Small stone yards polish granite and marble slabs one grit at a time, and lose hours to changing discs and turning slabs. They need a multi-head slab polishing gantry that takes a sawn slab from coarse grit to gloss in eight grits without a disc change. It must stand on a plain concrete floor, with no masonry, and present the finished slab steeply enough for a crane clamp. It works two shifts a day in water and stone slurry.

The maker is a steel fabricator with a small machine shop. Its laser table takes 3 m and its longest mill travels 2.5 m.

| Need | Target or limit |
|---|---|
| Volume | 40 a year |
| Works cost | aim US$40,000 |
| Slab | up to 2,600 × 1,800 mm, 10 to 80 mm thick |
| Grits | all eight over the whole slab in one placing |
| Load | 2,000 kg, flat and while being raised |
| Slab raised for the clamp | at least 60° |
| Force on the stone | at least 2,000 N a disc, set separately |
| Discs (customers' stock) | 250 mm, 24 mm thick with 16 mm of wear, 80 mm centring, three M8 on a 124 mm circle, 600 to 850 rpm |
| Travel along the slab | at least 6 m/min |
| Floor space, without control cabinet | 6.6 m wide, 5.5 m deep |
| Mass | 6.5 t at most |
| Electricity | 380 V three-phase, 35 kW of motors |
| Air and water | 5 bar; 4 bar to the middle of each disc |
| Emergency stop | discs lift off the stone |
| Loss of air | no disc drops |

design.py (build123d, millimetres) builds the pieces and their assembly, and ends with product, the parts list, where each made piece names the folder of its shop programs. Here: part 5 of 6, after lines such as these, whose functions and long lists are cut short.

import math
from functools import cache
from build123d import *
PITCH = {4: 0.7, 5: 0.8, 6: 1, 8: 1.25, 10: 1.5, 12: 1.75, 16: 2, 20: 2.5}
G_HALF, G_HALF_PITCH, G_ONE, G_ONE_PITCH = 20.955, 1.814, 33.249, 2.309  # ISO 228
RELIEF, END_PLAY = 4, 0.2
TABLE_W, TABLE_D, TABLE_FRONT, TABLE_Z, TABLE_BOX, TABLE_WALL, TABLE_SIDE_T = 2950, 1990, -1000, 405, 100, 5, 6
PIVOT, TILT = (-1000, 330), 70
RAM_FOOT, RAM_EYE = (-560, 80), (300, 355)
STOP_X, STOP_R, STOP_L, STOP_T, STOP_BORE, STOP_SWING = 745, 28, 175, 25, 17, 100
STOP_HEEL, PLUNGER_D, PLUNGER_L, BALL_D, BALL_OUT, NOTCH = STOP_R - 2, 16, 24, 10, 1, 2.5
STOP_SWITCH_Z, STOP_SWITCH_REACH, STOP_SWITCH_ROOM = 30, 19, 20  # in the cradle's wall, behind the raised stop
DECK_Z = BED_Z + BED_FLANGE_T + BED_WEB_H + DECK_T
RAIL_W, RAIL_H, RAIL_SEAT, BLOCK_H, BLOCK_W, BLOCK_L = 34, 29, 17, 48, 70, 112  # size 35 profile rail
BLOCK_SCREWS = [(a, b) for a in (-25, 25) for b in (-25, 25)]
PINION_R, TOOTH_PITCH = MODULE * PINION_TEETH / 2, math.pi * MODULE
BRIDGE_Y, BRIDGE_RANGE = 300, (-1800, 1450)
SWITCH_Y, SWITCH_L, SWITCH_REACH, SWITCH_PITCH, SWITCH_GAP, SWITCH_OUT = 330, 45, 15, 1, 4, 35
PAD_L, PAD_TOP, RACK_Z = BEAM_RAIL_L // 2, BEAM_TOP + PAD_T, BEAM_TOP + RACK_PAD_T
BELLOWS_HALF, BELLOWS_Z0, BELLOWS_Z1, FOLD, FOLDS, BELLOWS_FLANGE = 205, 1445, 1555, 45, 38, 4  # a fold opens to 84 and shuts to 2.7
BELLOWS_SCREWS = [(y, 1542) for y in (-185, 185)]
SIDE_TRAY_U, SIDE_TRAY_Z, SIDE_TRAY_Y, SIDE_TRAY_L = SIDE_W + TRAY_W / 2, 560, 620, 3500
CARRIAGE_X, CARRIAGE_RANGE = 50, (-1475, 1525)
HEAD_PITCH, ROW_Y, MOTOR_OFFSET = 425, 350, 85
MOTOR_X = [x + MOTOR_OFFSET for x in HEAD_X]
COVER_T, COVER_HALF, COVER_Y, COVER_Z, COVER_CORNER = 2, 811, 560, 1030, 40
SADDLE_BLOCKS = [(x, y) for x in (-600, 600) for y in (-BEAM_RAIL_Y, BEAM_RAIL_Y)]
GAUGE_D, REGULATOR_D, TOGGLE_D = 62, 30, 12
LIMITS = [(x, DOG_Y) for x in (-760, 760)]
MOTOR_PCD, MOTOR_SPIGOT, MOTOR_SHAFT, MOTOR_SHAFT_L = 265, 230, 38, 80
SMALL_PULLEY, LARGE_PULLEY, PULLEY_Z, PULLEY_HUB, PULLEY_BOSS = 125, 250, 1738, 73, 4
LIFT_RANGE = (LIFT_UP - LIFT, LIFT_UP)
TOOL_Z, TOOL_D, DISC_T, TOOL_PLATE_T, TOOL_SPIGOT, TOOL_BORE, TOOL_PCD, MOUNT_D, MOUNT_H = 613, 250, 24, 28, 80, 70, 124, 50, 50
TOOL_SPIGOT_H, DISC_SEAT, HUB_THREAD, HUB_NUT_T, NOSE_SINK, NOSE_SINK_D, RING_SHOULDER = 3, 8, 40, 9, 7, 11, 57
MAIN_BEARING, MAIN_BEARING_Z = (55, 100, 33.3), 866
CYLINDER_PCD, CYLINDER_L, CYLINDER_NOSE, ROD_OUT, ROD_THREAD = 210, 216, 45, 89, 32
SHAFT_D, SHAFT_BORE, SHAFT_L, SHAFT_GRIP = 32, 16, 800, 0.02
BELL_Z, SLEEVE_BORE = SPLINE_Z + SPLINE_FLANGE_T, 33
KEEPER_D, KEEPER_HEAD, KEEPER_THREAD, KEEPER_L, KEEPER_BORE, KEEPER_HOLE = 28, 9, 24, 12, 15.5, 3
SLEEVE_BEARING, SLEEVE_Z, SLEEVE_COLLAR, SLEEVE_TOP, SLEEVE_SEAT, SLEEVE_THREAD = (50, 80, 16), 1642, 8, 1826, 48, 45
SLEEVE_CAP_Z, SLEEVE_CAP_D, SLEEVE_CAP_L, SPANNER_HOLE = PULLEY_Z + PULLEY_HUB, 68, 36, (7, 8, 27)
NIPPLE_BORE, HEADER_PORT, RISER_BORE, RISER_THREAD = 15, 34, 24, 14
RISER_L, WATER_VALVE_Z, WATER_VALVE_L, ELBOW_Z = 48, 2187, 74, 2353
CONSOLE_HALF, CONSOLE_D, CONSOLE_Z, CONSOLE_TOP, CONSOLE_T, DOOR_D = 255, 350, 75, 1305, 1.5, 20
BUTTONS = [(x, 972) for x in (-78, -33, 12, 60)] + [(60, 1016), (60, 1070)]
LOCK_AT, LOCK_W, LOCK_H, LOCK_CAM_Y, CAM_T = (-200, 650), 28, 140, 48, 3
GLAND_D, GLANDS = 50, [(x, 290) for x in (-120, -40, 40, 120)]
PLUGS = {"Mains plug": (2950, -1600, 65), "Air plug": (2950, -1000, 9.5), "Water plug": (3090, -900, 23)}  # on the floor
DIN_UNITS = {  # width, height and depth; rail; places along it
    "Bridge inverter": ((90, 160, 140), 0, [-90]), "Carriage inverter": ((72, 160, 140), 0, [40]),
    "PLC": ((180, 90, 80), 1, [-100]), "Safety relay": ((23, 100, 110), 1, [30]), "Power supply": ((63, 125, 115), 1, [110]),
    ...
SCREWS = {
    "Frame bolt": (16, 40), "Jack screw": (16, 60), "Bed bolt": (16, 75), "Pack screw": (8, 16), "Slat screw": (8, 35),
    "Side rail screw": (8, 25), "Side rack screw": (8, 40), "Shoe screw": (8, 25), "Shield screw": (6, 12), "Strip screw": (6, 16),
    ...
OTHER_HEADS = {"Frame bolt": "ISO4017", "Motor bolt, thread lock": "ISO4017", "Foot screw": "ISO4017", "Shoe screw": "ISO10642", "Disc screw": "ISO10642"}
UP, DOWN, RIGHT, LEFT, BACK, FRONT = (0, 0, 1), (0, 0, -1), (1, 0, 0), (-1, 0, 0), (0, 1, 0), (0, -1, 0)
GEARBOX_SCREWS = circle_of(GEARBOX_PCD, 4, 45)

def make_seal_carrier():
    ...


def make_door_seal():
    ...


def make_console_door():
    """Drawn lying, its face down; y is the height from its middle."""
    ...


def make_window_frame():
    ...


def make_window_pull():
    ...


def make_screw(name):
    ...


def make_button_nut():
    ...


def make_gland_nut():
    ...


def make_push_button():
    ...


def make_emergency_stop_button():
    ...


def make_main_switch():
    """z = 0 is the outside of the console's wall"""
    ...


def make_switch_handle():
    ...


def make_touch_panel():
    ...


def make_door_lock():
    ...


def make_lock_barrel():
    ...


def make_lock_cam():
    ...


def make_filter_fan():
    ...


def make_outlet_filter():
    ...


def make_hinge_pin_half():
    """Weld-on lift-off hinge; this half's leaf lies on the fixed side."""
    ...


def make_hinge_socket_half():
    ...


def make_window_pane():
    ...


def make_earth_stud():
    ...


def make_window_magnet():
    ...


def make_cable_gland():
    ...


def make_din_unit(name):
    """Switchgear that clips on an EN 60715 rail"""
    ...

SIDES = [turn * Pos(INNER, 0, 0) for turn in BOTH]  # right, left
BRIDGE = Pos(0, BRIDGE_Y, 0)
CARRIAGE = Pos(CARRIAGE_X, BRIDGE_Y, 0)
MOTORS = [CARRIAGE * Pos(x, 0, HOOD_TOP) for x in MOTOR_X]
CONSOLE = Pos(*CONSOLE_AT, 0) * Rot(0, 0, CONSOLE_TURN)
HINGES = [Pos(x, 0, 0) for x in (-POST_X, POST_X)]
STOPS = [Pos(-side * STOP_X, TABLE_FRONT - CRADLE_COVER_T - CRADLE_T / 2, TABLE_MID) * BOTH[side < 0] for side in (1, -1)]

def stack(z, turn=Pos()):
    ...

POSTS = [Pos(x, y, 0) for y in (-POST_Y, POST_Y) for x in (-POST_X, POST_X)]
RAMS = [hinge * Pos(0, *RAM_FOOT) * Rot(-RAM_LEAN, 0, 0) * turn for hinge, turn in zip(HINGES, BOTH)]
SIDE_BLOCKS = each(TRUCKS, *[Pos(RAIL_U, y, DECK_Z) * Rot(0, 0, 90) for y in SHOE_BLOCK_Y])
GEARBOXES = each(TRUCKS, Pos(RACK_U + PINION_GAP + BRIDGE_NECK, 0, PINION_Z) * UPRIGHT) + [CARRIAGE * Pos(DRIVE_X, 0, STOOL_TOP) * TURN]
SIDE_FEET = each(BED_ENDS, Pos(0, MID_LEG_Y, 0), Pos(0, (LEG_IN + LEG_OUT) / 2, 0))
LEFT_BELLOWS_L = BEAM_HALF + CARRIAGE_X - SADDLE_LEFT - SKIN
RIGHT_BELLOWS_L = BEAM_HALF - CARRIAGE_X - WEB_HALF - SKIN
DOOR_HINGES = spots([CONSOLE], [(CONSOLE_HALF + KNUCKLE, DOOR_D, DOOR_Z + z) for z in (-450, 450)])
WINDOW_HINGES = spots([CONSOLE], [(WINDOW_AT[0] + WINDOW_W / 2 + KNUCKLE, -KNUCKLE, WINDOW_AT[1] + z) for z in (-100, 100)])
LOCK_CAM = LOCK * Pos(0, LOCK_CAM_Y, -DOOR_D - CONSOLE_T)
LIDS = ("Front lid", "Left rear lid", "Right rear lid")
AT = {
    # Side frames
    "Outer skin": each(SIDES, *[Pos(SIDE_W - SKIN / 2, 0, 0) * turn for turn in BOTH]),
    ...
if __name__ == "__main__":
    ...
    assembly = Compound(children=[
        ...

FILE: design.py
        *[at * make_din_unit("Main contactor") for at in AT["Main contactor"]],  # Main contactor
        *[at * make_din_unit("Motor starter") for at in AT["Motor starter"]],  # Motor starter
        *[at * make_din_unit("Pump starter") for at in AT["Pump starter"]],  # Pump starter
        *[at * make_din_unit("Terminal strip") for at in AT["Terminal strip"]],  # Terminal strip
        *[at * make_din_unit("Drive breaker") for at in AT["Drive breaker"]],  # Drive breaker
        *[at * make_din_unit("Control breaker") for at in AT["Control breaker"]],  # Control breaker
        *[at * make_cable_gland() for at in AT["Cable gland"]],  # Cable gland
        *[at * make_gland_nut() for at in AT["Gland nut"]],  # Gland nut
        *[at * make_filter_fan() for at in AT["Filter fan"]],  # Filter fan
        *[at * make_outlet_filter() for at in AT["Outlet filter"]],  # Outlet filter
        *[at * make_console_door() for at in AT["Console door"]],  # Console door
        *[at * make_seal_carrier() for at in AT["Seal carrier"]],  # Seal carrier
        *[at * make_door_seal() for at in AT["Door seal"]],  # Door seal
        *[at * make_hinge_pin_half() for at in AT["Hinge pin half"]],  # Hinge pin half
        *[at * make_hinge_socket_half() for at in AT["Hinge socket half"]],  # Hinge socket half
        *[at * make_earth_stud() for at in AT["Earth stud"]],  # Earth stud
        *[at * make_door_lock() for at in AT["Door lock"]],  # Door lock
        *[at * make_lock_barrel() for at in AT["Lock barrel"]],  # Lock barrel
        *[at * make_lock_cam() for at in AT["Lock cam"]],  # Lock cam
        *[at * make_screw("Cam screw") for at in AT["Cam screw"]],  # Cam screw
        *[at * make_touch_panel() for at in AT["Touch panel"]],  # Touch panel
        *[at * make_push_button() for at in AT["Push button"]],  # Push button
        *[at * make_emergency_stop_button() for at in AT["Emergency stop button"]],  # Emergency stop button
        *[at * make_button_nut() for at in AT["Button nut"]],  # Button nut
        *[at * make_main_switch() for at in AT["Main switch"]],  # Main switch
        *[at * make_switch_handle() for at in AT["Switch handle"]],  # Switch handle
        *[at * make_window_frame() for at in AT["Window frame"]],  # Window frame
        *[at * make_window_pull() for at in AT["Window pull"]],  # Window pull
        *[at * make_window_pane() for at in AT["Window pane"]],  # Window pane
        *[at * make_window_magnet() for at in AT["Window magnet"]],  # Window magnet
    ])

    # ======== What each piece is

    def made(material, finish, *names):
        return {name: {"folder": name.lower().replace(" ", "_"), "material": material, "finish": finish} for name in names}

    def bought(what, finish, material, grams, *threads, **more):
        return {"bought": what, "finish": finish, "material": material, "grams": grams, **({"threads": list(threads)} if threads else {}), **more}

    def thread(male, d, z0, z1, pitch=None, at=(0, 0)):
        return {"male": male, "d": d, "pitch": pitch or PITCH[d], "from": [*at, z0], "to": [*at, z1]}

    def flange_threads(end):
        return [{"male": False, "d": 6, "pitch": PITCH[6], "from": [end, y, z - BELLOWS_Z0], "to": [end - BELLOWS_FLANGE, y, z - BELLOWS_Z0]} for y, z in BELLOWS_SCREWS]

    GREY, ORANGE, BEIGE, BLUE, SILVER = "#b4c0c0 paint", "#ec9c08 paint", "#c3c6b2 paint", "#1d4f86 paint", "#b4bcca paint"
    CHAIN = "cable drag chain 56 x 125, R150, with end brackets"
    WAY_COVER = "folded way cover of coated fabric with tapped steel flanges, 38 folds 45 deep, 120 to 3200 long"
    GUIDE = "profile rail guide HGR35 with HGL35CA blocks"
    BRIDGE_DRIVE = "geared motor 380 V 0.75 kW with worm reducer size 75, 80:1, 190 N m, 7.5 N m brake, encoder and winding thermostat"
    CARRIAGE_DRIVE = "geared motor 380 V 1.1 kW with worm reducer size 75, 60:1, 200 N m, 10 N m brake and encoder"
    MOTOR = "induction motor IEC 132M-4 B5, 380 V 7.5 kW, 1440 rpm, 50 N m, IP55"
    CYLINDER = "pneumatic cylinder, bore 50, stroke 120, double acting, with meter-out one-way flow controls as push-in fittings"
    RAM = "hydraulic cylinder, bore 63, rod 40, stroke 600, 160 bar, with bushed eyes and load-holding valve"
    TENSIONER = "rubber-sprung belt tensioner size 27, arm 130, 800 N, with ball-bearing roller 90 x 80"
    UNION = "rotary water union G1/2 with 15 mm lance and 20 mm hose tail"
    STEADY, HINGE, DOOR_LOCK = "flange ball bearing FL207 with a press-fit insert CS207", "weld-on lift-off hinge 60 mm", "flush quarter-turn cabinet lock"
    MAIN, TAIL, UPPER = "double-row angular contact ball bearing 3211-2RS 55x100x33.3", "ball bearing 6009-2RS C3 45x75x16", "ball bearing 6010-2RS C3 50x80x16"
    gearbox_threads = [thread(False, 8, 0, 14, at=p) for p in GEARBOX_SCREWS]

    pieces = {
        **made("mild steel S235", GREY, "Outer skin", "Inner skin", "End rim", "Belly rim", "Baffle", "Bolt pad", "Top bar", "Middle leg", "Side foot",
               "Side tray", "Box pad", "Cross member", "Side tie", "Member flange", "Lifting gusset", "Knee", "Post", "Post cap", "Post foot", "Hinge lug",
               "Ram anchor", "Rest pad", "Pack shelf", "Edge bearer", "Middle bearer", "Joist", "Table side", "Table lug", "Ram lug", "Stop cradle",
               "Stop cover", "Slab stop", "Bed flange", "Bed web", "Bed rib", "Bed deck", "Bed end", "Rack ledge", "End stop", "Rail shield", "Limit flag",
               "Strip clamp", "Shoe", "Standoff", "Tow arm", "Drive plate", "Inner cheek", "Outer cheek", "Truck rim", "Truck floor", "Truck web", "Beam",
               "Beam band", "Beam doubler", "Rail pad", "Rack pad", "Tray bracket", "Beam tray", "Dog", "Saddle", "Apron", "Head shelf", "Carriage rib",
               "Motor web", "End web", "Motor deck", "Bellows plate", "Manifold stand", "Drive stool", "Chain arm", "Box shelf", "Chain seat",
               "Stop back", "Stop pad", "Switch tab", "Pinion guard", "Drive guard", "Jack pad", "Shoe plate", "Saddle rib"),
        **made("mild steel S235", "zinc steel", "End washer", "Yoke"),
        **made("mild steel S235", BEIGE, "Console floor", "Console foot", "Console heel", "Chassis spacer", "Roof bar"),
        **made("steel DC01", ORANGE, "Front cover", "Rear cover", "Hood", "Hood lid", "Hood lip", *LIDS),
        **made("steel DC01", BEIGE, "Console shell", "Console roof", "Console door", "Window frame", "Window pull", "Console rail", "Seal carrier"),
        **made("steel DC01", GREY, "Pack hood"),
        **made("galvanised steel DX51D", "zinc steel", "Chassis"),
        **made("steel C45", "steel", "Rack"),
        **made("steel C45", "blackened steel", "Bridge pinion", "Carriage pinion", "Drive sleeve", "Sleeve spacer"),
        **made("steel C45", "chrome", "Hinge pin"),
        **made("steel C45", "zinc steel", "Spindle nose", "Nose cap", "Tool hub"),
        **made("structural steel S355", "chrome", "Quill"),
        **made("cast iron", "#3a3d3c paint", "Quill housing", "Pulley column"),
        **made("cast iron", "blackened steel", "Spindle pulley", "Motor pulley"),
        **made("phosphor bronze", "bronze", "Quill bush", "Seal keeper"),
        **made("aluminium 6061-T6", "aluminium", "Tool plate"),
        **made("stainless steel 304", "stainless steel", "Spindle", "Sleeve cap", "Hose nipple", "Water header", "Rear header", "Header cap",
               "Cross pipe", "Riser", "Stand plug"),
        **made("stainless steel 304", "polished stainless steel", "Drum", "Drum lid"),
        **made("pine", "pine", "Slat"),
        **{name: {"bought": f"{OTHER_HEADS.get(name, 'ISO4762')} M{d}x{length}"} for name, (d, length) in SCREWS.items()},
        "Pin nut": {"bought": "ISO7040 M20"},
        "Rod nut": bought("nylon-insert lock nut DIN 985 M16x1.5", "zinc steel", "steel", 36, thread(False, 16, 0, 16, 1.5)),
        "Tray nut": {"bought": "ISO7040 M6"},
        "DIN nut": {"bought": "ISO4032 M4"},
        "Slat washer": {"bought": "ISO7089 M8"},
        "Roof washer": bought("bonded sealing washer 6.4 x 16 x 2", "stainless steel", "stainless steel", 2),
        "Shoulder screw": bought("shoulder screw ISO 7379 16x50 M12 with locking patch", "zinc steel", "steel", 130, thread(True, 12, -50, -68)),
        "Stop plunger": bought("spring ball plunger M16 x 24, 100 to 200 N, stainless, with locking patch", "stainless steel", "stainless steel", 25,
                               thread(True, PLUNGER_D, -BALL_OUT - PLUNGER_L, -BALL_OUT)),
        "Hinge bush": bought("self-lubricating graphite-plugged bronze bush 25x32x30", "bronze", "bronze", 70),
        "Power pack": bought("hydraulic power pack 380 V 2.2 kW, IP55, 160 bar, 6 l/min, 8 l tank, with 24 V valve", "dark grey paint", "steel", 32000),
        "Ram barrel": bought(RAM, GREY, "steel", 12000),
        "Ram rod": bought(RAM, "chrome", "steel", 9000),
        "Side rail": bought(GUIDE, "steel", "steel", 28700),
        "Beam rail": bought(GUIDE, "steel", "steel", 28700),
        "Guide block": bought(GUIDE, "steel", "steel", 1200, *[thread(False, 8, BLOCK_H, BLOCK_H - 12, at=p) for p in BLOCK_SCREWS]),
        "Rail strip": bought("rubber sheeting 114 x 3, cut to length", "#14501c rubber", "rubber EPDM", 2100),
        "Buffer": bought("rubber buffer 40 x 30 with M8 stud", "black rubber", "rubber EPDM", 70, thread(True, 8, 0, -20)),
        "Bridge gearmotor": bought(BRIDGE_DRIVE, BLUE, "aluminium", 24000, *gearbox_threads),
        "Bridge output": bought(BRIDGE_DRIVE, "steel", "steel", 1150),
        "Carriage gearmotor": bought(CARRIAGE_DRIVE, SILVER, "aluminium", 25500, *gearbox_threads),
        "Carriage output": bought(CARRIAGE_DRIVE, "steel", "steel", 1150),
        "Output key": bought("parallel key DIN 6885 A 8x7x56", "steel", "steel", 24),
        "Spline shaft": bought("hollow ball spline shaft 32 x 16 x 800, hardened, ground and nickel plated, one end counterbored and tapped", "nickel", "steel", 3700,
                               thread(False, KEEPER_THREAD, SHAFT_L, SHAFT_L - KEEPER_L - 0.5, 1.5)),
        "Spline nut": bought("flanged ball spline nut size 32, with caged balls, sealed and greased", "steel", "steel", 850),
        "Shrink disc": bought("shrink disc clamp 44 x 80, 600 N m", "steel", "steel", 560),
        "Hub key": bought("parallel key DIN 6885 A 14x9x32", "steel", "steel", 29),
        "Pulley key": bought("parallel key DIN 6885 A 14x9x32", "steel", "steel", 29),
        "Proximity switch": bought("inductive limit switch M12x1, 24 V, 6 mm range, IP67, with lock nut", "nickel", "brass", 30, thread(True, 12, 0, -SWITCH_REACH, SWITCH_PITCH)),
        "Stop switch": bought("inductive switch M12x1 for flush mounting, 24 V, 4 mm range, IP67, with lock nut", "nickel", "brass", 30, thread(True, 12, 0, -STOP_SWITCH_REACH, SWITCH_PITCH)),
        "Left bellows": bought(WAY_COVER, "black fabric", "fabric", 4500, *flange_threads(LEFT_BELLOWS_L)),
        "Right bellows": bought(WAY_COVER, "black fabric", "fabric", 4500, *flange_threads(RIGHT_BELLOWS_L)),
        "Bellows flange": bought(WAY_COVER, "black paint", "mild steel S235", 800, *flange_threads(BELLOWS_FLANGE)),
        "Beam chain": bought(CHAIN, "black plastic", "PA6", 1500),
        "Beam chain bight": bought(CHAIN, "black plastic", "PA6", 3400),
        "Side chain": bought(CHAIN, "black plastic", "PA6", 1800),
        "Side chain bight": bought(CHAIN, "black plastic", "PA6", 1900),
        "Mains plug": bought("mains plug IEC 60309, 380 V 125 A, three poles and earth", "red plastic", "PA6", 1400),
        "Air plug": bought("quick-coupling plug ISO 6150 B for 10 mm air hose", "brass", "brass", 40),
        "Water plug": bought("cam-lock plug DN 25 with crimped hose tail", "aluminium", "aluminium", 170),
        "Junction box": bought("junction box IP65 with terminals and keyed sockets", "dark grey paint", "aluminium", 1200),
        "Steady housing": bought(STEADY, "dark grey paint", "cast iron", 1000),
        "Steady ring": bought(STEADY, "steel", "steel", 110),
        "Gauge": bought("panel pressure gauge 63 mm, 0 to 10 bar", "#d8dcf0 plastic", "ABS", 110, thread(True, GAUGE_D, 0, 8, 1)),
        "Gauge bezel": bought("screw-on bezel ring M62x1", "black plastic", "ABS", 20, thread(False, GAUGE_D, 0, 11, 1)),
        "Regulator": bought("panel air regulator 0.5 to 8 bar, with push-in ports and locking knob", "#1c1a58 plastic", "aluminium", 160, thread(True, REGULATOR_D, 0, 10, 1.5)),
        "Regulator nut": bought("panel nut M30x1.5", "black plastic", "PA6", 4, thread(False, REGULATOR_D, 0, 6, 1.5)),
        "Toggle": bought("sealed toggle switch 24 V 5 A, M12 bush", "#a8281c plastic", "PA6", 20, thread(True, TOGGLE_D, 0, 9, 0.75)),
        "Toggle nut": bought("panel nut M12x0.75", "nickel", "brass", 2, thread(False, TOGGLE_D, 0, 3, 0.75)),
        "Valve block": bought("valve terminal 24 V 8 W: two dual-pressure spring-return 5/2 air valves with pilot checks, bus node and inputs", "aluminium", "aluminium", 1300),
        "Air service unit": bought("air filter and regulator G1/2, 5 bar, with lockable shut-off and exhaust, pressure switch and bracket", SILVER, "aluminium", 1400),
        "Lubricator": bought("central lubricator 0.6 l, 24 V 20 W, with bracket", SILVER, "aluminium", 1900),
        "Head motor": bought(MOTOR, BLUE, "cast iron", 70000),
        "Motor shaft": bought(MOTOR, "steel", "steel", 1900, thread(False, 12, -MOTOR_SHAFT_L, 28 - MOTOR_SHAFT_L)),
        "Belt": bought("V-ribbed belt 8PK 1385", "black rubber", "rubber EPDM", 220),
        "Tensioner arm": bought(TENSIONER, BLUE, "steel", 1750, thread(False, 12, 0, -25)),
        "Tensioner roller": bought(TENSIONER, "black plastic", "PA6", 400),
        "Oil tee": bought("oil metering tee M6 for 4 mm tube", "brass", "brass", 35, thread(True, 6, 0, -6)),
        "Small grommet": bought("cable grommet for a 20 mm hole in 12 mm plate", "black rubber", "rubber EPDM", 5),
        "Large grommet": bought("cable grommet for a 40 mm hole in 8 mm plate", "black rubber", "rubber EPDM", 9),
        "Wiper": bought("metal-cased rod wiper 170x182x8", "black rubber", "rubber NBR", 60),
        "Air cylinder": bought(CYLINDER, "aluminium", "aluminium", 1100, thread(True, CYLINDER_NOSE, 0, -28, 1.5)),
        "Piston rod": bought(CYLINDER, "chrome", "steel", 600, thread(True, 16, -ROD_OUT, -ROD_OUT - ROD_THREAD, 1.5)),
        "Cylinder nut": bought("self-locking nut KM9 M45x1.5", "zinc steel", "steel", 110, thread(False, CYLINDER_NOSE, 0, 10, 1.5)),
        "Bearing nut": bought("self-locking nut KM11 M55x2", "steel", "steel", 160, thread(False, MAIN_BEARING[0], 0, 11, 2)),
        "Hub nut": bought("self-locking nut KM8 M40x1.5, stainless", "stainless steel", "stainless steel", 85, thread(False, HUB_THREAD, 0, HUB_NUT_T, 1.5)),
        "Reed switch": bought("reed switch 24 V on a spring clip", "black plastic", "PA6", 20),
        "Shaft seal": bought("double-lip shaft seal 65x85x10", "black rubber", "rubber NBR", 45),
        "Lance seal": bought("metal-cased rod seal 15x22x5", "black rubber", "rubber EPDM", 3),
        "Main bearing outer": bought(MAIN, "steel", "steel", 620),
        "Main bearing inner": bought(MAIN, "steel", "steel", 340),
        "Tail bearing outer": bought(TAIL, "steel", "steel", 160),
        "Tail bearing inner": bought(TAIL, "steel", "steel", 85),
        "Sleeve bearing outer": bought(UPPER, "steel", "steel", 170),
        "Sleeve bearing inner": bought(UPPER, "steel", "steel", 95),
        "Rubber mount": bought("rubber-metal mount 50 x 50, M10 stud and nut", "black rubber", "rubber NR", 170, thread(True, 10, 0, -18), thread(False, 10, MOUNT_H, MOUNT_H - 13)),
        "Abrasive disc": bought("resin-bond diamond polishing disc 250 mm, eight segments, steel seats for countersunk screws", "#2e2622 plastic", "bakelite", 1500),
        "Union rotor": bought(UNION, "stainless steel", "stainless steel", 200, thread(True, G_HALF, 0, -14, G_HALF_PITCH)),
        "Union body": bought(UNION, "#5a2222 paint", "brass", 600),
        "Drop hose": bought("water hose 19 x 28, 10 bar", "#d6dcd6 rubber", "rubber EPDM", 65),
        "Hose clip": bought("worm-drive hose clip 20-32", "stainless steel", "stainless steel", 18),
        "Water valve": bought("solenoid water valve G1, 24 V 12 W", "#2c2424 paint", "brass", 1100,
                              thread(False, G_ONE, 0, 18, G_ONE_PITCH), thread(False, G_ONE, WATER_VALVE_L, WATER_VALVE_L - 18, G_ONE_PITCH)),
        "Water elbow": bought("long elbow G1 with crimped hose tail", "#2c2c30 paint", "brass", 550, thread(True, G_ONE, 6, -14, G_ONE_PITCH)),
        "DIN rail": bought("top-hat rail EN 60715 35 x 7.5", "zinc steel", "steel", 150),
        "Bridge inverter": bought("frequency inverter 380 V 2.2 kW, 5 A, with brake output and encoder input", "dark grey plastic", "PC-ABS V0", 1600),
        "Carriage inverter": bought("frequency inverter 380 V 1.5 kW, 4 A, with brake output and encoder input", "dark grey plastic", "PC-ABS V0", 1300),
        "PLC": bought("PLC 24 V, 36 inputs, 24 outputs", "light grey plastic", "PC-ABS V0", 800),
        "Safety relay": bought("two-channel safety relay 24 V", "yellow plastic", "PC-ABS V0", 200),
        "Power supply": bought("power supply 380 V to 24 V 10 A", "aluminium", "aluminium", 1000),
        "Main switch": bought("load-break main switch, three-pole 380 V 100 A, for a 22 mm hole", "light grey plastic", "PA6-GF30 V0", 400, thread(True, 22, 0, 9 - CONSOLE_T, 1)),
        "Switch handle": bought("padlockable rotary handle 66 x 66, IP65", "red plastic", "PA6", 70, thread(False, 22, 0, 10, 1)),
        "Main breaker": bought("circuit breaker, three-pole 380 V 80 A, with 300 mA earth-leakage trip", "light grey plastic", "PA6-GF30 V0", 700),
        "Drive breaker": bought("circuit breaker, three-pole 380 V 16 A", "light grey plastic", "PA6-GF30 V0", 350),
        "Control breaker": bought("circuit breaker, two-pole 380 V 4 A", "light grey plastic", "PA6-GF30 V0", 230),
        "Main contactor": bought("contactor 380 V 80 A, 24 V coil", "dark grey plastic", "PA6-GF30 V0", 950),
        "Motor starter": bought("motor starter 380 V 7.5 kW, short-circuit trip, overload 13 to 18 A, 24 V coil", "light grey plastic", "PA6-GF30 V0", 800),
        "Pump starter": bought("motor starter 380 V 2.2 kW, short-circuit trip, overload 4 to 6.3 A, 24 V coil", "light grey plastic", "PA6-GF30 V0", 750),
        "Terminal strip": bought("terminal blocks with earth terminals", "light grey plastic", "PA6 V0", 900),
        "Cable gland": bought("cable gland M50x1.5 with multi-hole insert", "black plastic", "PA6", 50, thread(True, GLAND_D, 0, -12, 1.5)),
        "Gland nut": bought("gland lock nut M50x1.5", "black plastic", "PA6", 6, thread(False, GLAND_D, 0, 6, 1.5)),
        "Filter fan": bought("snap-in filter fan 24 V 6 W", "light grey plastic", "ABS V0", 450),
        "Outlet filter": bought("snap-in outlet vent with filter mat", "light grey plastic", "ABS V0", 120),
        "Hinge pin half": bought(HINGE, BEIGE, "mild steel S235", 55),
        "Hinge socket half": bought(HINGE, BEIGE, "mild steel S235", 40),
        "Earth stud": bought("weld-on earth terminal stud 6 mm", "copper", "mild steel S235", 5),
        "Door lock": bought(DOOR_LOCK, "#46506a paint", "PA6", 130),
        "Lock barrel": bought(DOOR_LOCK, "zinc steel", "steel", 42, thread(False, 6, 0.5 - CAM_T, 16 - CAM_T)),
        "Lock cam": bought("ramped lock cam 48 mm with 8 mm square", "zinc steel", "steel", 25),
        "Touch panel": bought("touch panel 24 V 7 W, snap-in", "#565c84 plastic", "PC-ABS V0", 600),
        "Push button": bought("push button 22 mm, 24 V 6 A", "#4c5450 plastic", "PA6", 35, thread(True, 22, 0, -40, 1)),
        "Emergency stop button": bought("emergency stop button 22 mm, two NC contacts", "red plastic", "PA6", 60, thread(True, 22, 0, -40, 1)),
        "Button nut": bought("ring nut M22x1", "black plastic", "PA6", 3, thread(False, 22, 0, 6, 1)),
        "Door seal": bought("soft self-adhesive EPDM foam gasket 10 x 5", "black rubber", "foam", 22),
        "Window pane": bought("acrylic pane 292 x 246 x 3", "clear", "acrylic", 255),
        "Window magnet": bought("ferrite pot magnet 13 mm, 10 N", "nickel", "steel", 16),
    }
    for name in ("Slat screw", "Slat washer", "Drum screw", "Nose screw", "Mount screw, thread lock", "Disc screw", "Pack hood screw"):
        pieces[name] |= {"material": "stainless steel", "finish": "stainless steel"}  # A2: they stand in the slurry
    pieces["Table switch"] = pieces["Proximity switch"]
    pieces["Riser"]["threads"] = [thread(True, G_ONE, RISER_L - RISER_THREAD, RISER_L, G_ONE_PITCH)]
    pieces["Drive sleeve"]["threads"] = [thread(True, SLEEVE_THREAD, SLEEVE_CAP_Z - BELL_Z, SLEEVE_TOP - BELL_Z, 1.5)]
    pieces["Seal keeper"]["threads"] = [thread(True, KEEPER_THREAD, 0, KEEPER_L - RELIEF, 1.5)]
    pieces["Sleeve cap"]["threads"] = [thread(False, SLEEVE_THREAD, 0, SLEEVE_TOP - SLEEVE_CAP_Z, 1.5),
                                       thread(False, G_HALF, SLEEVE_CAP_L, SLEEVE_TOP - SLEEVE_CAP_Z + RELIEF, G_HALF_PITCH)]

    # ======== What moves as one

    def every(*names):
        return [f"{name}-{k + 1}" for name in names for k in range(len(AT[name]))]

    def some(name, *numbers):
        return [f"{name}-{k}" for k in numbers]

    def share(k, count, *names):
        """The copies that belong to the k-th of so many like units, counted from 1."""
        return [f"{name}-{n + 1}" for name in names for n in range((k - 1) * len(AT[name]) // count, k * len(AT[name]) // count)]

    def place(copy):
        name, _, number = copy.rpartition("-")
        return AT[name][int(number) - 1]

    def point(frame, x=0, y=0, z=0):
        return [round(v, 3) for v in (frame * Pos(x, y, z)).position]

    def heading(frame, way=UP):
        return [round(v, 6) for v in (frame * Pos(*way)).position - frame.position]

    TWO, FOUR, EIGHT = range(1, 3), range(1, 5), range(1, 9)
    ON_SIDE_RAILS, ON_BEAM_RAILS = every("Guide block")[:len(SIDE_BLOCKS)], every("Guide block")[len(SIDE_BLOCKS):]
    TRUCK_TABS, DOOR_NUTS = every("Switch tab")[1:], every("Button nut")[:len(BUTTONS)]
    bodies = {
        "frame": [],
        "table": every("Edge bearer", "Middle bearer", "Joist", "Table side", "Table lug", "Ram lug", "Slat", "Slat screw", "Slat washer")
        + every("Stop back", "Stop cradle", "Stop pad", "Stop cover", "Shoulder screw", "Stop plunger", "Stop switch", "Hinge bush") + share(3, 3, "Hinge pin", "Pin nut"),
        **{f"slab stop {k}": some("Slab stop", k) for k in TWO},
        **{f"ram {k}": some("Ram barrel", k) for k in TWO},
        **{f"ram rod {k}": some("Ram rod", k) for k in TWO},
        "bridge": every("Shoe", "Shoe plate", "Shoe bolt", "Shoe screw", "Standoff", "Pinion guard", "Tow arm", "Drive plate", "Drive bolt", "Bridge gearmotor", "Inner cheek", "Outer cheek", "Truck rim",
                        "Truck floor", "Truck web", "Truck bolt", "Beam", "Beam band", "Beam doubler", "Rail pad", "Rack pad", "Tray bracket", "Beam tray", "Beam rail",
                        "Beam rail screw", "Beam rack screw", "Beam chain", "Side chain bight")
        + ON_SIDE_RAILS + TRUCK_TABS + every("Proximity switch")[:4] + every("Bellows flange", "Bellows screw") + share(1, 2, "Dog")
        + share(3, 3, "Rack", "Buffer") + every("Gearbox screw")
        + some("Junction box", 2, 3) + some("Box screw", 3, 4, 5, 6) + some("Chain screw", 3, 4, 5, 6) + share(2, 2, "Tray nut") + every("Small grommet")[:-1] + ["Earth stud-4"],
        **{f"bridge pinion {k}": share(k, 2, "Bridge pinion", "Bridge output", "Bridge pinion screw, thread lock") + some("Output key", k) + some("End washer", k) for k in TWO},
        "carriage": every("Saddle", "Saddle rib", "Apron", "Head shelf", "Carriage rib", "Motor web", "End web", "Motor deck", "Bellows plate", "Manifold stand", "Saddle screw",
                          "Drive stool", "Stool screw", "Steady housing", "Steady screw", "Carriage gearmotor", "Front cover", "Rear cover", "Cover screw", "Hood",
                          "Hood lid", "Hood screw", "Gauge", "Gauge bezel", "Regulator", "Regulator nut", "Toggle", "Toggle nut", "Valve block", "Valve screw",
                          "Air service unit", "Lubricator", "Service screw, thread lock", "Chain arm", "Arm screw", "Box shelf", "Chain seat", "Head motor", "Motor bolt, thread lock",
                          "Tensioner arm", "Tensioner screw, thread lock", "Hood lip", *LIDS, "Lid screw", "Drive guard", "Oil tee", "Large grommet",
                          "Belt", "Quill housing", "Quill bush", "Wiper", "Housing bolt", "Air cylinder", "Cylinder nut", "Reed switch", "Pulley column", "Column screw",
                          "Sleeve bearing outer", "Union body", "Drop hose", "Hose clip", "Hose nipple", "Water header", "Rear header", "Header cap", "Cross pipe",
                          "Riser", "Stand plug", "Stand screw", "Water valve", "Water elbow", "Left bellows", "Right bellows", "Beam chain bight")
        + ON_BEAM_RAILS + every("Proximity switch")[4:] + every("Bellows plate screw") + share(2, 2, "Dog") + every("Carriage gearbox screw") + share(4, 4, "Junction box", "Box screw", "Chain screw")
        + ["Small grommet-9", "Earth stud-5"] + some("Emergency stop button", 2, 3) + some("Button nut", 8, 9),
        "carriage pinion": every("Carriage pinion", "Carriage output", "Carriage pinion screw, thread lock", "Steady ring") + ["Output key-3", "End washer-3"],
        **{f"rotor {k}": share(k, 4, "Motor shaft", "Motor pulley", "Pulley screw, thread lock") + some("End washer", k + 3) for k in FOUR},
        **{f"roller {k}": some("Tensioner roller", k) for k in EIGHT},
        **{f"pulley {k}": share(k, 8, "Drive sleeve", "Spline nut", "Spline screw, thread lock", "Sleeve bearing inner", "Sleeve spacer", "Pulley key",
                                "Spindle pulley", "Sleeve cap", "Union rotor") for k in EIGHT},
        **{f"quill {k}": share(k, 8, "Quill", "Piston rod", "Rod nut", "Yoke", "Yoke screw", "Spindle nose", "Nose cap", "Nose screw", "Shaft seal", "Main bearing outer",
                               "Tail bearing outer", "Drum", "Drum lid", "Drum screw") for k in EIGHT},
        **{f"spindle {k}": share(k, 8, "Spindle", "Spline shaft", "Main bearing inner", "Tail bearing inner", "Bearing nut", "Shrink disc", "Lance seal", "Seal keeper", "Hub key", "Tool hub",
                                 "Hub nut", "Rubber mount", "Mount screw, thread lock", "Tool plate", "Abrasive disc", "Disc screw") for k in EIGHT},
        "door": every("Console door", "Seal carrier", "Door seal", "Door lock", "Touch panel", "Push button") + ["Earth stud-1"] + DOOR_NUTS
        + share(1, 2, "Hinge socket half") + share(2, 2, "Hinge pin half"),
        "lock cam": every("Lock barrel", "Lock cam", "Cam screw"),
        "window": every("Window frame", "Window pull", "Window pane", "Window magnet") + share(2, 2, "Hinge socket half"),
    }

    # ======== Joins; the welds are MAG fillets, TIG on stainless and thin sheet

    def join(kind, first, second):
        """Each copy of the longer list with its counterpart in the shorter."""
        a, b = (every(v) if isinstance(v, str) else v for v in (first, second))
        count = max(len(a), len(b))
        return [[a[k * len(a) // count], b[k * len(b) // count], kind] for k in range(count)]

    WELDS = [
        ("Outer skin", "Top bar"), ("Inner skin", "Top bar"), ("End rim", "Outer skin"), ("End rim", "Inner skin"), ("Belly rim", "Outer skin"), ("Belly rim", "Inner skin"),
        *[(every(name)[::2], every(name)[1::2]) for name in ("Outer skin", "Inner skin", "Belly rim")],  # butt seams at mid-span, ground flush
        *[(some("Baffle", 2, 5), name) for name in ("Outer skin", "Inner skin", "Belly rim")],  # the middle baffle backs them
        *[(some("Baffle", 3, 1, 6, 4), name) for name in ("Outer skin", "Belly rim")], ("Jack pad", "Top bar"),
        ("Baffle", "Top bar"), ("Bolt pad", "Inner skin"), ("Middle leg", "Belly rim"), (every("Side foot")[::2], "Middle leg"), (every("Side foot")[1::2], "Outer skin"),
        (every("Side foot")[1::2], "Inner skin"), ("Side tray", some("Outer skin", 1, 2)), (["Box pad-1"], ["Outer skin-2"]),
        (some("Member flange", 1, 4, 2, 3), "Cross member"), ("Lifting gusset", "Member flange"), (some("Lifting gusset", 1, 4, 2, 3), "Cross member"), ("Knee", "Member flange"),
        (some("Knee", 1, 2, 7, 8, 3, 4, 5, 6), "Cross member"), (every("Side tie") * 2, "Cross member"), ("Post", "Cross member"), ("Post cap", "Post"), ("Post foot", "Post"),
        ("Hinge lug", some("Post", 1, 2)), ("Hinge lug", some("Post cap", 1, 2)), ("Hinge lug", ["Cross member-1"]),
        ("Ram anchor", some("Post", 1, 2)), ("Ram anchor", ["Cross member-1"]), (every("Rest pad", "Pack shelf") + ["Switch tab-1"] + some("Box pad", 2, 3), ["Cross member-2"]),
        (every("Edge bearer", "Middle bearer") * 2, "Table side"), ("Joist", ["Edge bearer-1", *every("Middle bearer")]), ("Joist", [*every("Middle bearer"), "Edge bearer-2"]),
        ("Table lug", ["Edge bearer-1"]), ("Table lug", some("Joist", 1, 2)), ("Ram lug", ["Middle bearer-2"]), ("Ram lug", some("Joist", 5, 6)),
        ("Stop back", ["Edge bearer-1"]), ("Stop cradle", "Stop back"), ("Stop cover", "Stop cradle"), ("Stop pad", "Stop cover"),
        ("Bed web", "Bed flange"), ("Bed web", "Bed deck"), ("Bed rib", "Bed flange"), ("Bed rib", "Bed deck"), ("Bed end", "Bed deck"), ("Bed end", "Bed flange"),
        ("Rack ledge", "Bed deck"), ("End stop", "Rack ledge"), ("Limit flag", "Rail shield"), ("Standoff", "Shoe plate"), ("Standoff", "Pinion guard"), ("Tow arm", ["Shoe plate-1"]),
        ("Truck rim", "Inner cheek"), ("Truck rim", "Outer cheek"), ("Truck floor", "Inner cheek"), ("Truck floor", "Outer cheek"), ("Truck web", "Inner cheek"),
        ("Truck web", "Truck floor"), (every("Truck rim")[::2], every("Truck rim")[1::2]), (TRUCK_TABS, "Inner cheek"), ("Saddle rib", "Saddle"),
        (every("Inner cheek", "Beam band", "Beam doubler", "Rail pad", "Rack pad") + some("Dog", 1, 2), "Beam"), ("Tray bracket", some("Truck rim", 1, 4)), ("Tray bracket", "Beam tray"),
        (every("Apron", "Carriage rib", "Motor web", "End web", "Bellows plate", "Drive guard", "Manifold stand") + some("Dog", 3, 4), "Saddle"), ("Carriage rib", "Apron"),
        ("Carriage rib", "Head shelf"), ("Apron", "Head shelf"), (every("Motor web", "End web"), "Motor deck"), ("Hood", "Hood lid"), ("Hood", "Hood lip"), (every("Chain arm", "Chain seat"), "Box shelf"),
        ("Drum", "Drum lid"), ("Riser", "Cross pipe"), ("Window pull", "Window frame"),
        *[(name, every("Water header", "Rear header")) for name in ("Hose nipple", "Header cap", "Stand plug", "Cross pipe")],
        (every("Console floor", "Console rail", "Roof bar", "Chassis spacer") + share(1, 2, "Hinge pin half"), "Console shell"), ("Console foot", "Console floor"),
        ("Console heel", "Console foot"), ("Earth stud", ["Console door-1", "Console floor-1", "Outer skin-2", "Outer cheek-1", "Motor deck-1"]),
        (share(1, 2, "Hinge socket half") + share(2, 2, "Hinge pin half") + every("Seal carrier"), "Console door"), (share(2, 2, "Hinge socket half"), "Window frame"),
    ]
    PRESSED = [
        ("Quill bush", "Quill housing"), ("Wiper", "Quill housing"), ("Shaft seal", "Nose cap"), ("Lance seal", "Spline shaft"), ("Main bearing inner", "Spindle"),
        ("Tail bearing inner", "Spindle"), ("Tail bearing outer", "Spindle nose"), ("Sleeve bearing inner", "Drive sleeve"), ("Sleeve bearing outer", "Pulley column"),
        ("Steady ring", "Carriage pinion"), ("Spline shaft", "Spindle"), ("Hinge bush", "Table lug"),
        ("Drop hose", "Hose nipple"), ("Drop hose", "Union body"),  # pushed on by hand and held by its clips
    ]
    SNAPPED = [
        *[(name, some("DIN rail", rail + 1)) for name, (_, rail, _) in DIN_UNITS.items()],
        (every("Filter fan", "Outlet filter"), "Console shell"), (every("Touch panel", "Door lock"), "Console door"),
    ]
    CLAMPED = [("Shrink disc", "Spindle"), ("Hose clip", "Drop hose"), ("Reed switch", every("Air cylinder")[::2])]
    GLUED = [(every("Window pane", "Window magnet"), "Window frame"), ("Door seal", "Seal carrier")]  # the foam sticks by itself; the 0.5 of silicone under the pane is left out
    GLUED += [(every("Left bellows", "Right bellows"), "Bellows flange")]  # by their maker
    joins = [j for kind, pairs in (("weld", WELDS), ("press", PRESSED), ("snap", SNAPPED), ("clamp", CLAMPED), ("glue", GLUED)) for pair in pairs for j in join(kind, *pair)]

    # ======== Joints and drives

    def joint(name, kind, fixed, moving, frame, way=UP, **more):
        return {"name": name, "type": kind, "on": fixed, "moves": moving, "at": point(frame), "axis": heading(frame, way), **more}

    PARKED = {"bridge": BRIDGE_RANGE[1]}
    joints = [
        joint("bridge", "slide", "frame", "bridge", BRIDGE * Pos(0, 0, DECK_Z + RAIL_H), BACK, range=BRIDGE_RANGE),
        *[joint(f"bridge pinion {k}", "hinge", "bridge", f"bridge pinion {k}", GEARBOXES[k - 1]) for k in TWO],
        joint("carriage", "slide", "bridge", "carriage", CARRIAGE * Pos(0, 0, PAD_TOP + RAIL_H), RIGHT, range=CARRIAGE_RANGE),
        joint("carriage pinion", "hinge", "carriage", "carriage pinion", GEARBOXES[2]),
        *[joint(f"motor {k}", "hinge", "carriage", f"rotor {k}", MOTORS[k - 1]) for k in FOUR],
        *[joint(f"pulley {k}", "hinge", "carriage", f"pulley {k}", stack(PULLEY_Z)[k - 1]) for k in EIGHT],
        *[joint(f"roller {k}", "hinge", "carriage", f"roller {k}", place(f"Tensioner roller-{k}")) for k in EIGHT],
        *[joint(f"lift {k}", "slide", "carriage", f"quill {k}", stack(COVER_Z)[k - 1], range=LIFT_RANGE) for k in EIGHT],
        *[joint(f"spindle {k}", "hinge", f"quill {k}", f"spindle {k}", stack(MAIN_BEARING_Z)[k - 1]) for k in EIGHT],
        joint("tilt", "hinge", "frame", "table", Pos(0, *PIVOT), RIGHT, range=[0, TILT], after=PARKED),
        *[joint(f"ram swing {k}", "hinge", "frame", f"ram {k}", RAMS[k - 1], RIGHT) for k in TWO],
        *[joint(f"ram stroke {k}", "slide", f"ram {k}", f"ram rod {k}", RAMS[k - 1]) for k in TWO],
        *[joint(f"slab stop {k}", "hinge", "table", f"slab stop {k}", STOPS[k - 1], FRONT, range=[0, STOP_SWING], holds_by=[f"Stop plunger-{k}", f"Slab stop-{k}"]) for k in TWO],
        joint("door", "hinge", "frame", "door", DOOR_HINGES[0], range=[0, 200], after={"lock": 90}, lifts_off=True, holds_by="hand"),
        joint("lock", "hinge", "door", "lock cam", LOCK_CAM, holds_by=["Lock barrel-1", "Door lock-1"]),  # stops inside the lock end it at a quarter turn
        joint("window", "hinge", "door", "window", WINDOW_HINGES[0], range=[0, 120], lifts_off=True, holds_by="hand"),  # its magnet holds it shut
    ]
    stops = [
        *[{"joint": "bridge", "at": at, "between": ["Shoe-1", f"Buffer-{k}"]} for k, at in zip((2, 1), BRIDGE_RANGE)],
        *[{"joint": "carriage", "at": at, "between": [f"Dog-{k + 2}", f"Buffer-{k + 4}"]} for k, at in zip(TWO, CARRIAGE_RANGE[::-1])],
        *[{"joint": f"lift {k}", "at": at, "between": [f"Piston rod-{2 * k}", f"Air cylinder-{2 * k}"]} for k in EIGHT for at in LIFT_RANGE],
        {"joint": "tilt", "at": 0, "between": ["Joist-5", "Rest pad-1"]},
        {"joint": "tilt", "at": TILT, "between": ["Ram rod-1", "Ram barrel-1"]},  # the end of the rams' stroke
        *[{"joint": f"slab stop {k}", "at": at, "between": [f"Slab stop-{k}", f"Stop cradle-{k}"]} for k in TWO for at in (0, STOP_SWING)],
    ]
    loops = [{"between": [f"ram rod {k}", "table"], "at": point(HINGES[k - 1], 0, *RAM_EYE), "axis": RIGHT} for k in TWO]
    DEGREES_A_MM = math.degrees(1 / PINION_R)
    couples = [
        *[{"follows": f"bridge pinion {k}", "drive": "bridge", "ratio": side * DEGREES_A_MM, "between": [f"Bridge pinion-{k}", f"Rack-{k}"]} for k, side in zip(TWO, (-1, 1))],
        {"follows": "carriage pinion", "drive": "carriage", "ratio": DEGREES_A_MM, "between": ["Carriage pinion-1", "Rack-3"]},
        *[{"follows": f"pulley {k + row}", "drive": f"motor {k}", "between": [f"Spindle pulley-{k + row}", f"Motor pulley-{k}"], "belt": f"Belt-{k + row}"}
          for row in (0, 4) for k in FOUR],
        *[{"follows": f"roller {k + row}", "drive": f"motor {k}", "between": [f"Tensioner roller-{k + row}", f"Motor pulley-{k}"], "belt": f"Belt-{k + row}", "crossed": True}
          for row in (0, 4) for k in FOUR],
        *[{"follows": f"spindle {k}", "drive": f"pulley {k}", "ratio": 1, "between": [f"Spline shaft-{k}", f"Spline nut-{k}"]} for k in EIGHT],
    ]
    drives = [
        {"joint": "bridge", "by": ["Bridge gearmotor-1", "Bridge output-1"], "rated": 8400, "peak": 12000, "speed": 82, "brake": True},  # both gearmotors of 190 N m, named by one
        {"joint": "carriage", "by": ["Carriage gearmotor-1", "Carriage output-1"], "rated": 4400, "peak": 6500, "speed": 110, "brake": True},
        *[{"joint": f"motor {k}", "by": [f"Head motor-{k}", f"Motor shaft-{k}"], "rated": 49, "peak": 110, "speed": 8640} for k in FOUR],
        *[{"joint": f"lift {k}", "by": [f"Air cylinder-{2 * k}", f"Piston rod-{2 * k}"], "rated": 1640, "peak": 1960, "speed": 60}
          for k in EIGHT],  # both cylinders at 5 bar, named by one: rated is their lift and peak their push down
        {"joint": "tilt", "by": ["Ram barrel-1", "Ram rod-1"], "rated": 27000, "peak": 37000, "speed": 2},  # both rams at 120 and 160 bar on a lever of 372, named by one
    ]

    # ======== Order of assembly

    def put(copies, way=UP, travel=300):
        return [{"put": every(copies) if isinstance(copies, str) else copies, "from": way, "travel": travel}]

    def one_by_one(copies, way=UP, travel=300):
        return [step for copy in (every(copies) if isinstance(copies, str) else copies) for step in put([copy], way, travel)]

    def fit(copies, travel=40, way=UP):
        """Each copy comes along that axis of its own."""
        ways = {}
        for copy in every(copies) if isinstance(copies, str) else copies:
            ways.setdefault(tuple(heading(place(copy), way)), []).append(copy)
        return [step for axis, alike in ways.items() for step in put(alike, axis, travel)]

    def drive_in(copies):
        copies = every(copies) if isinstance(copies, str) else copies
        return fit(copies, SCREWS[copies[0].rpartition("-")[0]][1] + 3)

    def group(name, steps, way=UP, travel=300):
        return [{"group": name, "steps": steps}, {"put": [f"@{name}"], "from": way, "travel": travel}]

    def by_way(copies, *moves):
        return [{"put": copies, "path": moves}]

    def from_both_rows(drop, *names):
        """Under a plate from the front and the back, then up."""
        return [step for k, side in zip(TWO, (-1, 1)) for step in by_way(share(k, 2, *names), (0, 0, -drop), (0, side * 450, 0))]

    def outward(k, side=1):
        return heading(SIDES[k - 1], (side, 0, 0))

    def cross_frame():
        steps = put("Cross member") + put("Side tie") + fit("Member flange", 60, RIGHT) + put("Lifting gusset") + put("Knee", DOWN) + put("Post", DOWN, 400)
        steps += put("Post cap") + put("Hinge lug") + put(every("Ram anchor", "Pack shelf"), DOWN, 400) + put("Post foot", DOWN) + put(every("Rest pad") + ["Switch tab-1"] + some("Box pad", 2, 3))
        return group("cross frame", steps)

    def side_frame(k):
        def of(*names):
            return share(k, 2, *names)

        steps = put(of("Top bar")) + one_by_one(of("Outer skin"), outward(k)) + one_by_one(of("Belly rim", "End rim", "Baffle"), outward(k, -1))
        for skin, pad in zip(of("Inner skin"), of("Bolt pad")):
            steps += group(skin.lower(), put([skin]) + put([pad], outward(k)), outward(k, -1))
        steps += put(of("Middle leg"), DOWN) + put(of("Side foot"), DOWN) + put(of("Jack pad")) + put(["Side tray-1", "Box pad-1", "Earth stud-3"], RIGHT) * (k == 1)
        return group(f"side frame {k}", steps, outward(k))

    def rail_bed(k):
        def of(*names):
            return share(k, 2, *names)

        steps = put(of("Bed flange")) + put(of("Bed web")) + put(of("Bed rib")) + put(of("Bed deck")) + fit(of("Bed end"), 60, BACK) + put(of("Rack ledge")) + put(of("End stop"))
        return group(f"rail bed {k}", steps + put(of("Jack screw")))

    def table():
        steps = put(every("Edge bearer", "Middle bearer")) + put("Joist") + put("Table side") + put(every("Table lug", "Ram lug"), DOWN)
        steps += put("Stop back", FRONT) + put("Stop cradle", FRONT)
        for k in TWO:
            steps += group(f"stop cover {k}", put(some("Stop cover", k)) + put(some("Stop pad", k), BACK, 30), FRONT)
        steps += put("Hinge bush", RIGHT, 40) + put("Stop plunger", DOWN, 30)
        return [{"group": "table frame", "steps": steps}] + by_way(["@table frame"], (0, 0, 110), (0, -3500, 0))

    def shoe(k):
        steps = put(some("Shoe plate", k)) + put(share(k, 2, "Standoff") + every("Tow arm") * (k == 1), outward(k))
        return put(some("Shoe", k), outward(k)) + group(f"shoe plate {k}", steps + put(some("Pinion guard", k)), outward(k))

    def bridge():
        steps = put("Beam") + fit("Beam band", 60, FRONT) + put("Beam doubler", DOWN) + one_by_one("Rail pad") + put(every("Rack pad") + some("Dog", 1, 2))
        for k in TWO:
            steps += one_by_one(share(k, 2, "Inner cheek", "Truck floor", "Truck web", "Truck rim", "Outer cheek"), outward(k))
        return group("bridge", steps + put("Tray bracket", BACK) + put("Beam tray") + put(TRUCK_TABS, DOWN) + fit(["Earth stud-4"]))

    def bridge_drive(k):
        steps = put(share(k, 2, "Bridge gearmotor", "Bridge output")) + fit(some("Drive plate", k), 40, DOWN) + drive_in(share(k, 2, "Gearbox screw"))
        steps += group(f"pinion {k}", put(some("Bridge pinion", k)) + fit(some("Output key", k), 60, RIGHT), outward(k, -1))
        return group(f"bridge drive {k}", steps + fit(some("End washer", k)) + drive_in(some("Bridge pinion screw, thread lock", k)), outward(k))

    def carriage_frame():
        steps = put("Saddle") + put(every("Apron", "Drive guard") + some("Dog", 3, 4), DOWN) + put("Carriage rib", DOWN, 500) + put("Head shelf", DOWN)
        steps += fit("Bellows plate", 60, RIGHT) + put("Saddle rib") + put(every("Motor web", "End web", "Manifold stand")) + put("Motor deck")
        return group("carriage frame", steps + fit(["Earth stud-5"]))

    def carriage_drive():
        pinion = put("Carriage pinion") + put(every("Steady housing", "Steady ring")) + fit(["Output key-3"], 60, RIGHT)
        steps = group("carriage pinion", pinion) + drive_in("Steady screw")
        steps += group("carriage drive", put(every("Carriage gearmotor", "Carriage output")) + put("Drive stool", DOWN) + drive_in("Carriage gearbox screw"))
        return steps + drive_in("Stool screw") + put(["End washer-3"]) + drive_in("Carriage pinion screw, thread lock")

    def head(k):
        def of(*names):
            return share(k, 8, *names)

        lower_bush, upper_bush = of("Quill bush")
        housing = put(of("Quill housing")) + put([upper_bush], UP, 60) + put([lower_bush], DOWN, 70) + put(of("Wiper"), DOWN, 20)
        shaft = put(of("Spindle")) + put(of("Main bearing inner", "Main bearing outer"), UP, 140) + put(of("Bearing nut"), UP, 110)
        shaft += put(of("Tail bearing inner", "Tail bearing outer"), UP, 60) + put(of("Spindle nose"), UP, 140) + put(of("Shrink disc"), UP, 30)
        shaft += put(of("Spline shaft"), UP, 40) + put(of("Lance seal"), UP, 30) + put(of("Seal keeper"), UP, 20)
        shaft += group(f"nose cap {k}", put(of("Nose cap")) + put(of("Shaft seal"), DOWN, 20), DOWN, 180)
        steps = group(f"housing {k}", housing) + put(of("Quill"), UP, 420)
        return steps, group(f"spindle {k}", shaft, DOWN, 960)

    def pulley_unit(k):
        def of(*names):
            return share(k, 8, *names)

        lower, upper = (share(2 * k - n, 16, "Sleeve bearing inner", "Sleeve bearing outer") for n in (1, 0))
        steps = put(of("Drive sleeve")) + put(of("Spline nut"), DOWN, 90) + drive_in(of("Spline screw, thread lock"))
        steps += put(lower, UP, 200) + put(of("Sleeve spacer"), UP, 200) + put(of("Pulley column"), UP, 330) + put(upper, UP, 120)
        return group(f"pulley unit {k}", steps + fit(of("Pulley key"), 40, RIGHT), UP, 620)

    def tool(k):
        def of(*names):
            return share(k, 8, *names)

        steps = put(of("Tool plate")) + put(of("Rubber mount"), UP, 30) + put(of("Tool hub"), UP, 30) + drive_in(of("Mount screw, thread lock"))
        return group(f"tool holder {k}", steps, DOWN, 150)

    def carriage():
        steps = carriage_frame() + carriage_drive() + from_both_rows(3, "Tensioner arm", "Tensioner roller") + drive_in("Tensioner screw, thread lock")
        steps += put(every("Air cylinder", "Piston rod"), UP, 125) + from_both_rows(115, "Cylinder nut") + from_both_rows(40, "Yoke") + from_both_rows(30, "Rod nut")
        for k in EIGHT:
            steps += group(f"quill {k}", head(k)[0], DOWN, 450)
        steps += drive_in("Housing bolt") + fit("Oil tee") + put("Yoke screw")
        for k in EIGHT:
            steps += head(k)[1] + pulley_unit(k)
        steps += drive_in("Nose screw") + drive_in("Column screw") + put("Reed switch", UP, 80) + put("Spindle pulley", UP, 100) + put("Sleeve cap", UP, 30)
        return group("carriage", steps + fit("Hub key", 30, RIGHT), UP, 1000)

    def through_deck(copies, x, y):
        """To that place on the saddle, through the nearest motor's opening."""
        return by_way(copies, (0, 0, 50), (min(MOTOR_X, key=lambda m: abs(m - x)) - x, -y, 0), (0, 0, 400))

    def foot_screws():
        """From beside each foot, then down."""
        ways = [(math.copysign(400, foot.position.X), 0, 0) for foot in SIDE_FEET] + [(0, math.copysign(600, foot.position.Y), 0) for foot in POSTS]
        return [step for k, way in enumerate(ways, 1) for step in by_way(share(k, len(ways), "Foot screw"), (0, 0, 20), way)]

    def drum(k):
        return group(f"drum {k}", put(some("Drum", k)) + put(some("Drum lid", k)), DOWN, 170)

    def head_motor(k):
        steps = put(share(k, 4, "Head motor", "Motor shaft")) + put(some("Motor pulley", k), DOWN, 100) + put(some("End washer", k + 3), DOWN, 20)
        return group(f"head motor {k}", steps + drive_in(some("Pulley screw, thread lock", k)), UP, 400)

    def covers():
        panel = put("Front cover") + put(every("Gauge", "Regulator", "Toggle"), BACK, 60) + put(every("Gauge bezel", "Regulator nut", "Toggle nut"), FRONT, 60)
        steps = fit(some("Emergency stop button", 2, 3), 50) + fit(some("Button nut", 8, 9), 35)
        steps += group("front cover", panel, FRONT, 400) + fit("Cover screw", 120)
        for k, way in zip(TWO, (FRONT, BACK)):
            steps += group(f"hood {k}", put(some("Hood", k)) + put(some("Hood lid", k)) + put(some("Hood lip", k), DOWN, 20), way, 400)
        return steps + drive_in("Hood screw") + put(every(*LIDS), UP, 500) + drive_in("Lid screw")

    def water():
        manifold = put("Cross pipe") + put(every("Water header", "Rear header")) + fit("Header cap", 30, RIGHT) + put(every("Hose nipple", "Stand plug"), DOWN) + put("Riser")
        steps = put(every("Union rotor", "Union body"), UP, 200) + put("Drop hose", UP, 50) + put(every("Hose clip")[::2], UP, 200) + put(every("Hose clip")[1::2], UP, 50)
        return steps + group("manifold", manifold) + drive_in("Stand screw") + put("Water valve", UP, 150) + put("Water elbow", UP, 100)

    def console():
        front = heading(CONSOLE, FRONT)
        chassis = put("Chassis") + fit("DIN rail") + drive_in("DIN screw") + fit("DIN nut") + fit(every(*DIN_UNITS))
        window = put("Window frame") + fit(share(2, 2, "Hinge socket half"), 30, RIGHT) + fit("Window pull", 30, DOWN) + fit(every("Window pane", "Window magnet"))
        door = put("Console door") + fit(share(1, 2, "Hinge socket half"), 30, RIGHT) + put(share(2, 2, "Hinge pin half"), front, 30) + fit(["Earth stud-1"])
        door += fit("Seal carrier") + fit("Door seal")
        door += fit(every("Touch panel", "Push button"), 60) + fit(DOOR_NUTS, 50) + fit(every("Door lock", "Lock barrel"), 60)
        steps = put("Console floor") + put("Console foot", DOWN) + put("Console shell") + fit("Chassis spacer") + put("Roof bar") + fit(share(1, 2, "Hinge pin half"), 30, RIGHT)
        steps += put("Console heel", DOWN) + put(["Earth stud-2"], front) + put("Console rail", front)
        steps += group("chassis", chassis, front, 400) + drive_in("Chassis screw") + fit(every("Cable gland", "Filter fan", "Outlet filter") + ["Emergency stop button-1"], 70)
        steps += fit(every("Gland nut") + ["Button nut-7"], 45) + fit("Main switch", 40, DOWN) + fit("Switch handle") + [{"group": "door", "steps": door}]
        steps += by_way(["@door"], (0, 0, 25), heading(CONSOLE, (0, -100, 0)))
        for name in ("Lock cam", "Cam screw"):
            steps += by_way(every(name), heading(CONSOLE, (0, 30, 0)), (0, 0, 300), heading(CONSOLE, (40, 0, 0)), (0, 0, 400))
        steps += group("window", window, UP, 25) + put("Console roof") + put("Roof washer") + drive_in("Roof screw")
        return group("console", steps, FRONT)

    def rail_screws_in(name, blocks, way):
        """The screws that lie open go in first; then the blocks are pushed along the rail."""
        covered = [s for s in every(name) if any((place(s).position - place(b).position).length < BLOCK_L / 2 + 10 for b in blocks)]
        shift = [v * (BLOCK_L + 20) for v in way]
        return drive_in([s for s in every(name) if s not in covered]) + [{**drive_in(covered)[0], "aside": {b: shift for b in blocks}}]

    def both(build, units=TWO):
        return [step for k in units for step in build(k)]

    order = cross_frame() + both(side_frame) + drive_in("Frame bolt") + foot_screws() + both(rail_bed) + put("Bed bolt")
    order += put("Power pack") + drive_in("Pack screw") + put("Pack hood") + drive_in("Pack hood screw") + put(every("Ram barrel", "Ram rod"), UP, 500)
    order += put(every("Side rail") + ON_SIDE_RAILS) + rail_screws_in("Side rail screw", ON_SIDE_RAILS, BACK)
    order += fit(some("Rack", 1, 2)) + drive_in("Side rack screw") + fit(every("Buffer")[:4])
    order += both(shoe) + drive_in("Shoe screw") + drive_in("Shoe bolt")
    order += both(lambda k: group(f"shield {k}", put(some("Rail shield", k)) + fit(some("Limit flag", k), 20, LEFT), outward((k + 1) // 2, -1)), FOUR)
    order += put("Shield screw") + put("Rail strip") + fit("Strip clamp", 30, BACK) + drive_in("Strip screw")
    order += bridge() + drive_in("Truck bolt") + both(bridge_drive) + drive_in("Drive bolt")
    order += put(every("Beam rail") + ON_BEAM_RAILS) + rail_screws_in("Beam rail screw", ON_BEAM_RAILS, RIGHT)
    order += put(["Rack-3"]) + drive_in("Beam rack screw") + fit(every("Buffer")[4:])
    order += carriage() + both(lambda k: through_deck(share(k, 4, "Saddle screw"), *SADDLE_BLOCKS[k - 1]), FOUR)
    order += fit(every("Proximity switch")[:4] + every("Table switch")) + both(lambda k: through_deck(some("Proximity switch", k + 4), *LIMITS[k - 1]))
    order += by_way(every("Valve block"), (0, 0, 50), (MOTOR_OFFSET, 0, 0), (0, 0, 400)) + drive_in("Valve screw")
    order += by_way(every("Rear cover"), (0, 0, -190), (0, 600, 0))  # under the tray; in service, with the rear heads down
    order += both(drum, EIGHT) + put("Drum screw", DOWN, 270) + both(tool, EIGHT) + put("Hub nut", DOWN, 100)
    order += table() + fit("Hinge pin", 110, DOWN) + fit("Pin nut") + put("Slab stop") + fit("Shoulder screw", 70) + fit("Stop switch") + put("Abrasive disc", DOWN, 40) + put("Disc screw", DOWN, 50)
    order += by_way(every("Slat"), (0, 0, 20), (0, -TABLE_D, 0)) + put("Slat washer", UP, 30) + put("Slat screw", UP, 55)
    order += put(every("Left bellows", "Right bellows", "Bellows flange")) + drive_in("Bellows screw") + drive_in("Bellows plate screw")
    order += both(head_motor, FOUR)
    order += both(lambda k: by_way([c for n, c in enumerate(every("Motor bolt, thread lock")) if n % 4 // 2 == k - 1], (0, 0, 43), (0, 800 * (3 - 2 * k), 0)))
    order += [{"put": every("Belt"), "in_place": "wound"}]  # endless: laid over both pulleys with the tensioner swung back
    order += fit(every("Small grommet", "Large grommet"), 16)
    order += covers() + fit(every("Air service unit", "Lubricator"), 100, RIGHT) + drive_in("Service screw, thread lock")
    order += group("chain arm", put("Chain arm") + put("Box shelf") + put("Chain seat"), UP, 500) + put("Arm screw") + water()
    order += put(every("Beam chain", "Beam chain bight")) + put(every("Side chain", "Side chain bight"), BACK, SIDE_TRAY_L) + fit("Chain screw", 130) + fit("Tray nut")
    order += fit("Junction box", 100) + drive_in("Box screw") + console() + put(every(*PLUGS))

    # ======== Cables, tubes and hoses
    #
    # Supply rails
    #   380 V three-phase, 72 A: plug, 4G16 cord of 90 C rubber (H07BN4-F), main switch with a padlockable handle outside, 80 A breaker with earth-leakage trip.
    #     Two main contactors in series feed the starters, and the inverters through a 16 A breaker.
    #   24 V, 10 A: power supply on a 4 A breaker ahead of the contactors; PLC, panel, safety relay, bus nodes, sensors and fan take 3 A.
    #   24 V, switched by the safety relay: the coils of contactors, starters, lift valves, water valve and tilt valve take 3 A.
    #   Air, 5 bar: plug, 10 mm hose through both chains, service unit with lockable shut-off. Water, 4 bar: plug, 25 mm hose through both chains, valve.
    #   Oil: lubricator, a 4 mm line along each row, a metering tee at each quill. Guide blocks and racks are greased by hand,
    #     and so are the splines' tracks, which come out under the saddle when a head is down.
    # Load                         driver or input                 cable
    #   4 head motors, 15 A each     a motor starter each            "heads": a 4G4 each through both chains (34 A, 19 A as bunched), then 4G2.5
    #   2 bridge motors, 2 A each    bridge inverter, 5 A            "drives" 12G1, screened, through the side chain; on through the beam to the left truck
    #   their 2 winding thermostats  bridge inverter's trip input    in series, two cores in "control"
    #   carriage motor, 2.7 A        carriage inverter, 4 A          "drives" through both chains, then the grey conduit
    #   3 brakes                     the inverters' brake outputs    two cores for each axis in "drives"
    #   3 encoders                   the inverters; left truck: PLC  screened pairs in "control"
    #   pump motor, 5 A              pump starter                    4G1.5 from the base box; its floor run is drawn with "heads"
    #   tilt valve, table switch     PLC outputs and input           7G0.75 from the base box to the power pack, 3 x 0.34 on to the switch
    #   2 stop switches              a PLC input, in series          3 x 0.34 each from the power pack, along the hinge's axis to the table
    #   8 lift valves, 8 reed switches, 8 toggles, 2 carriage limits, pressure switch, lubricator: the valve terminals' bus nodes, 24 V and bus in "control"
    #   4 bridge limits, a front and a rear one on each truck, and water valve: a PLC input each and an output, cores in "control"
    #   3 stop buttons, on the console and at both ends of the carriage's panel: in series on both channels of the safety relay, four cores in "control".
    #     It drops both contactors and the valves' coils: the brakes close, the valves spring back and the heads rise.
    #   fan                          power supply
    # The table tilts only while its button is held and both rear limits, but neither front one, are made; the bridge leaves only once the table switch is made.
    # It rises only while both stop switches are made as well.
    # Fixed runs are tied to the frame every 300, and to both ends of each chain; the ties are left out
    # Earth: each power cable has an earth core. Console, door, side frame, bridge and carriage have a stud and a wire each; the chassis is earthed by its rail.

    BLACK, CONDUIT, AIR, OIL, EARTH = "black rubber", "#4c5e74 rubber", "#3c8cd8 plastic", "#e0d8b0 plastic", "#9ab82c plastic"

    def via(body, frame, *corners):
        """Corners of a run; a fourth number is that bend's radius."""
        return [(body, (frame * Pos(*p[:3])).position, p[3:]) for p in corners]
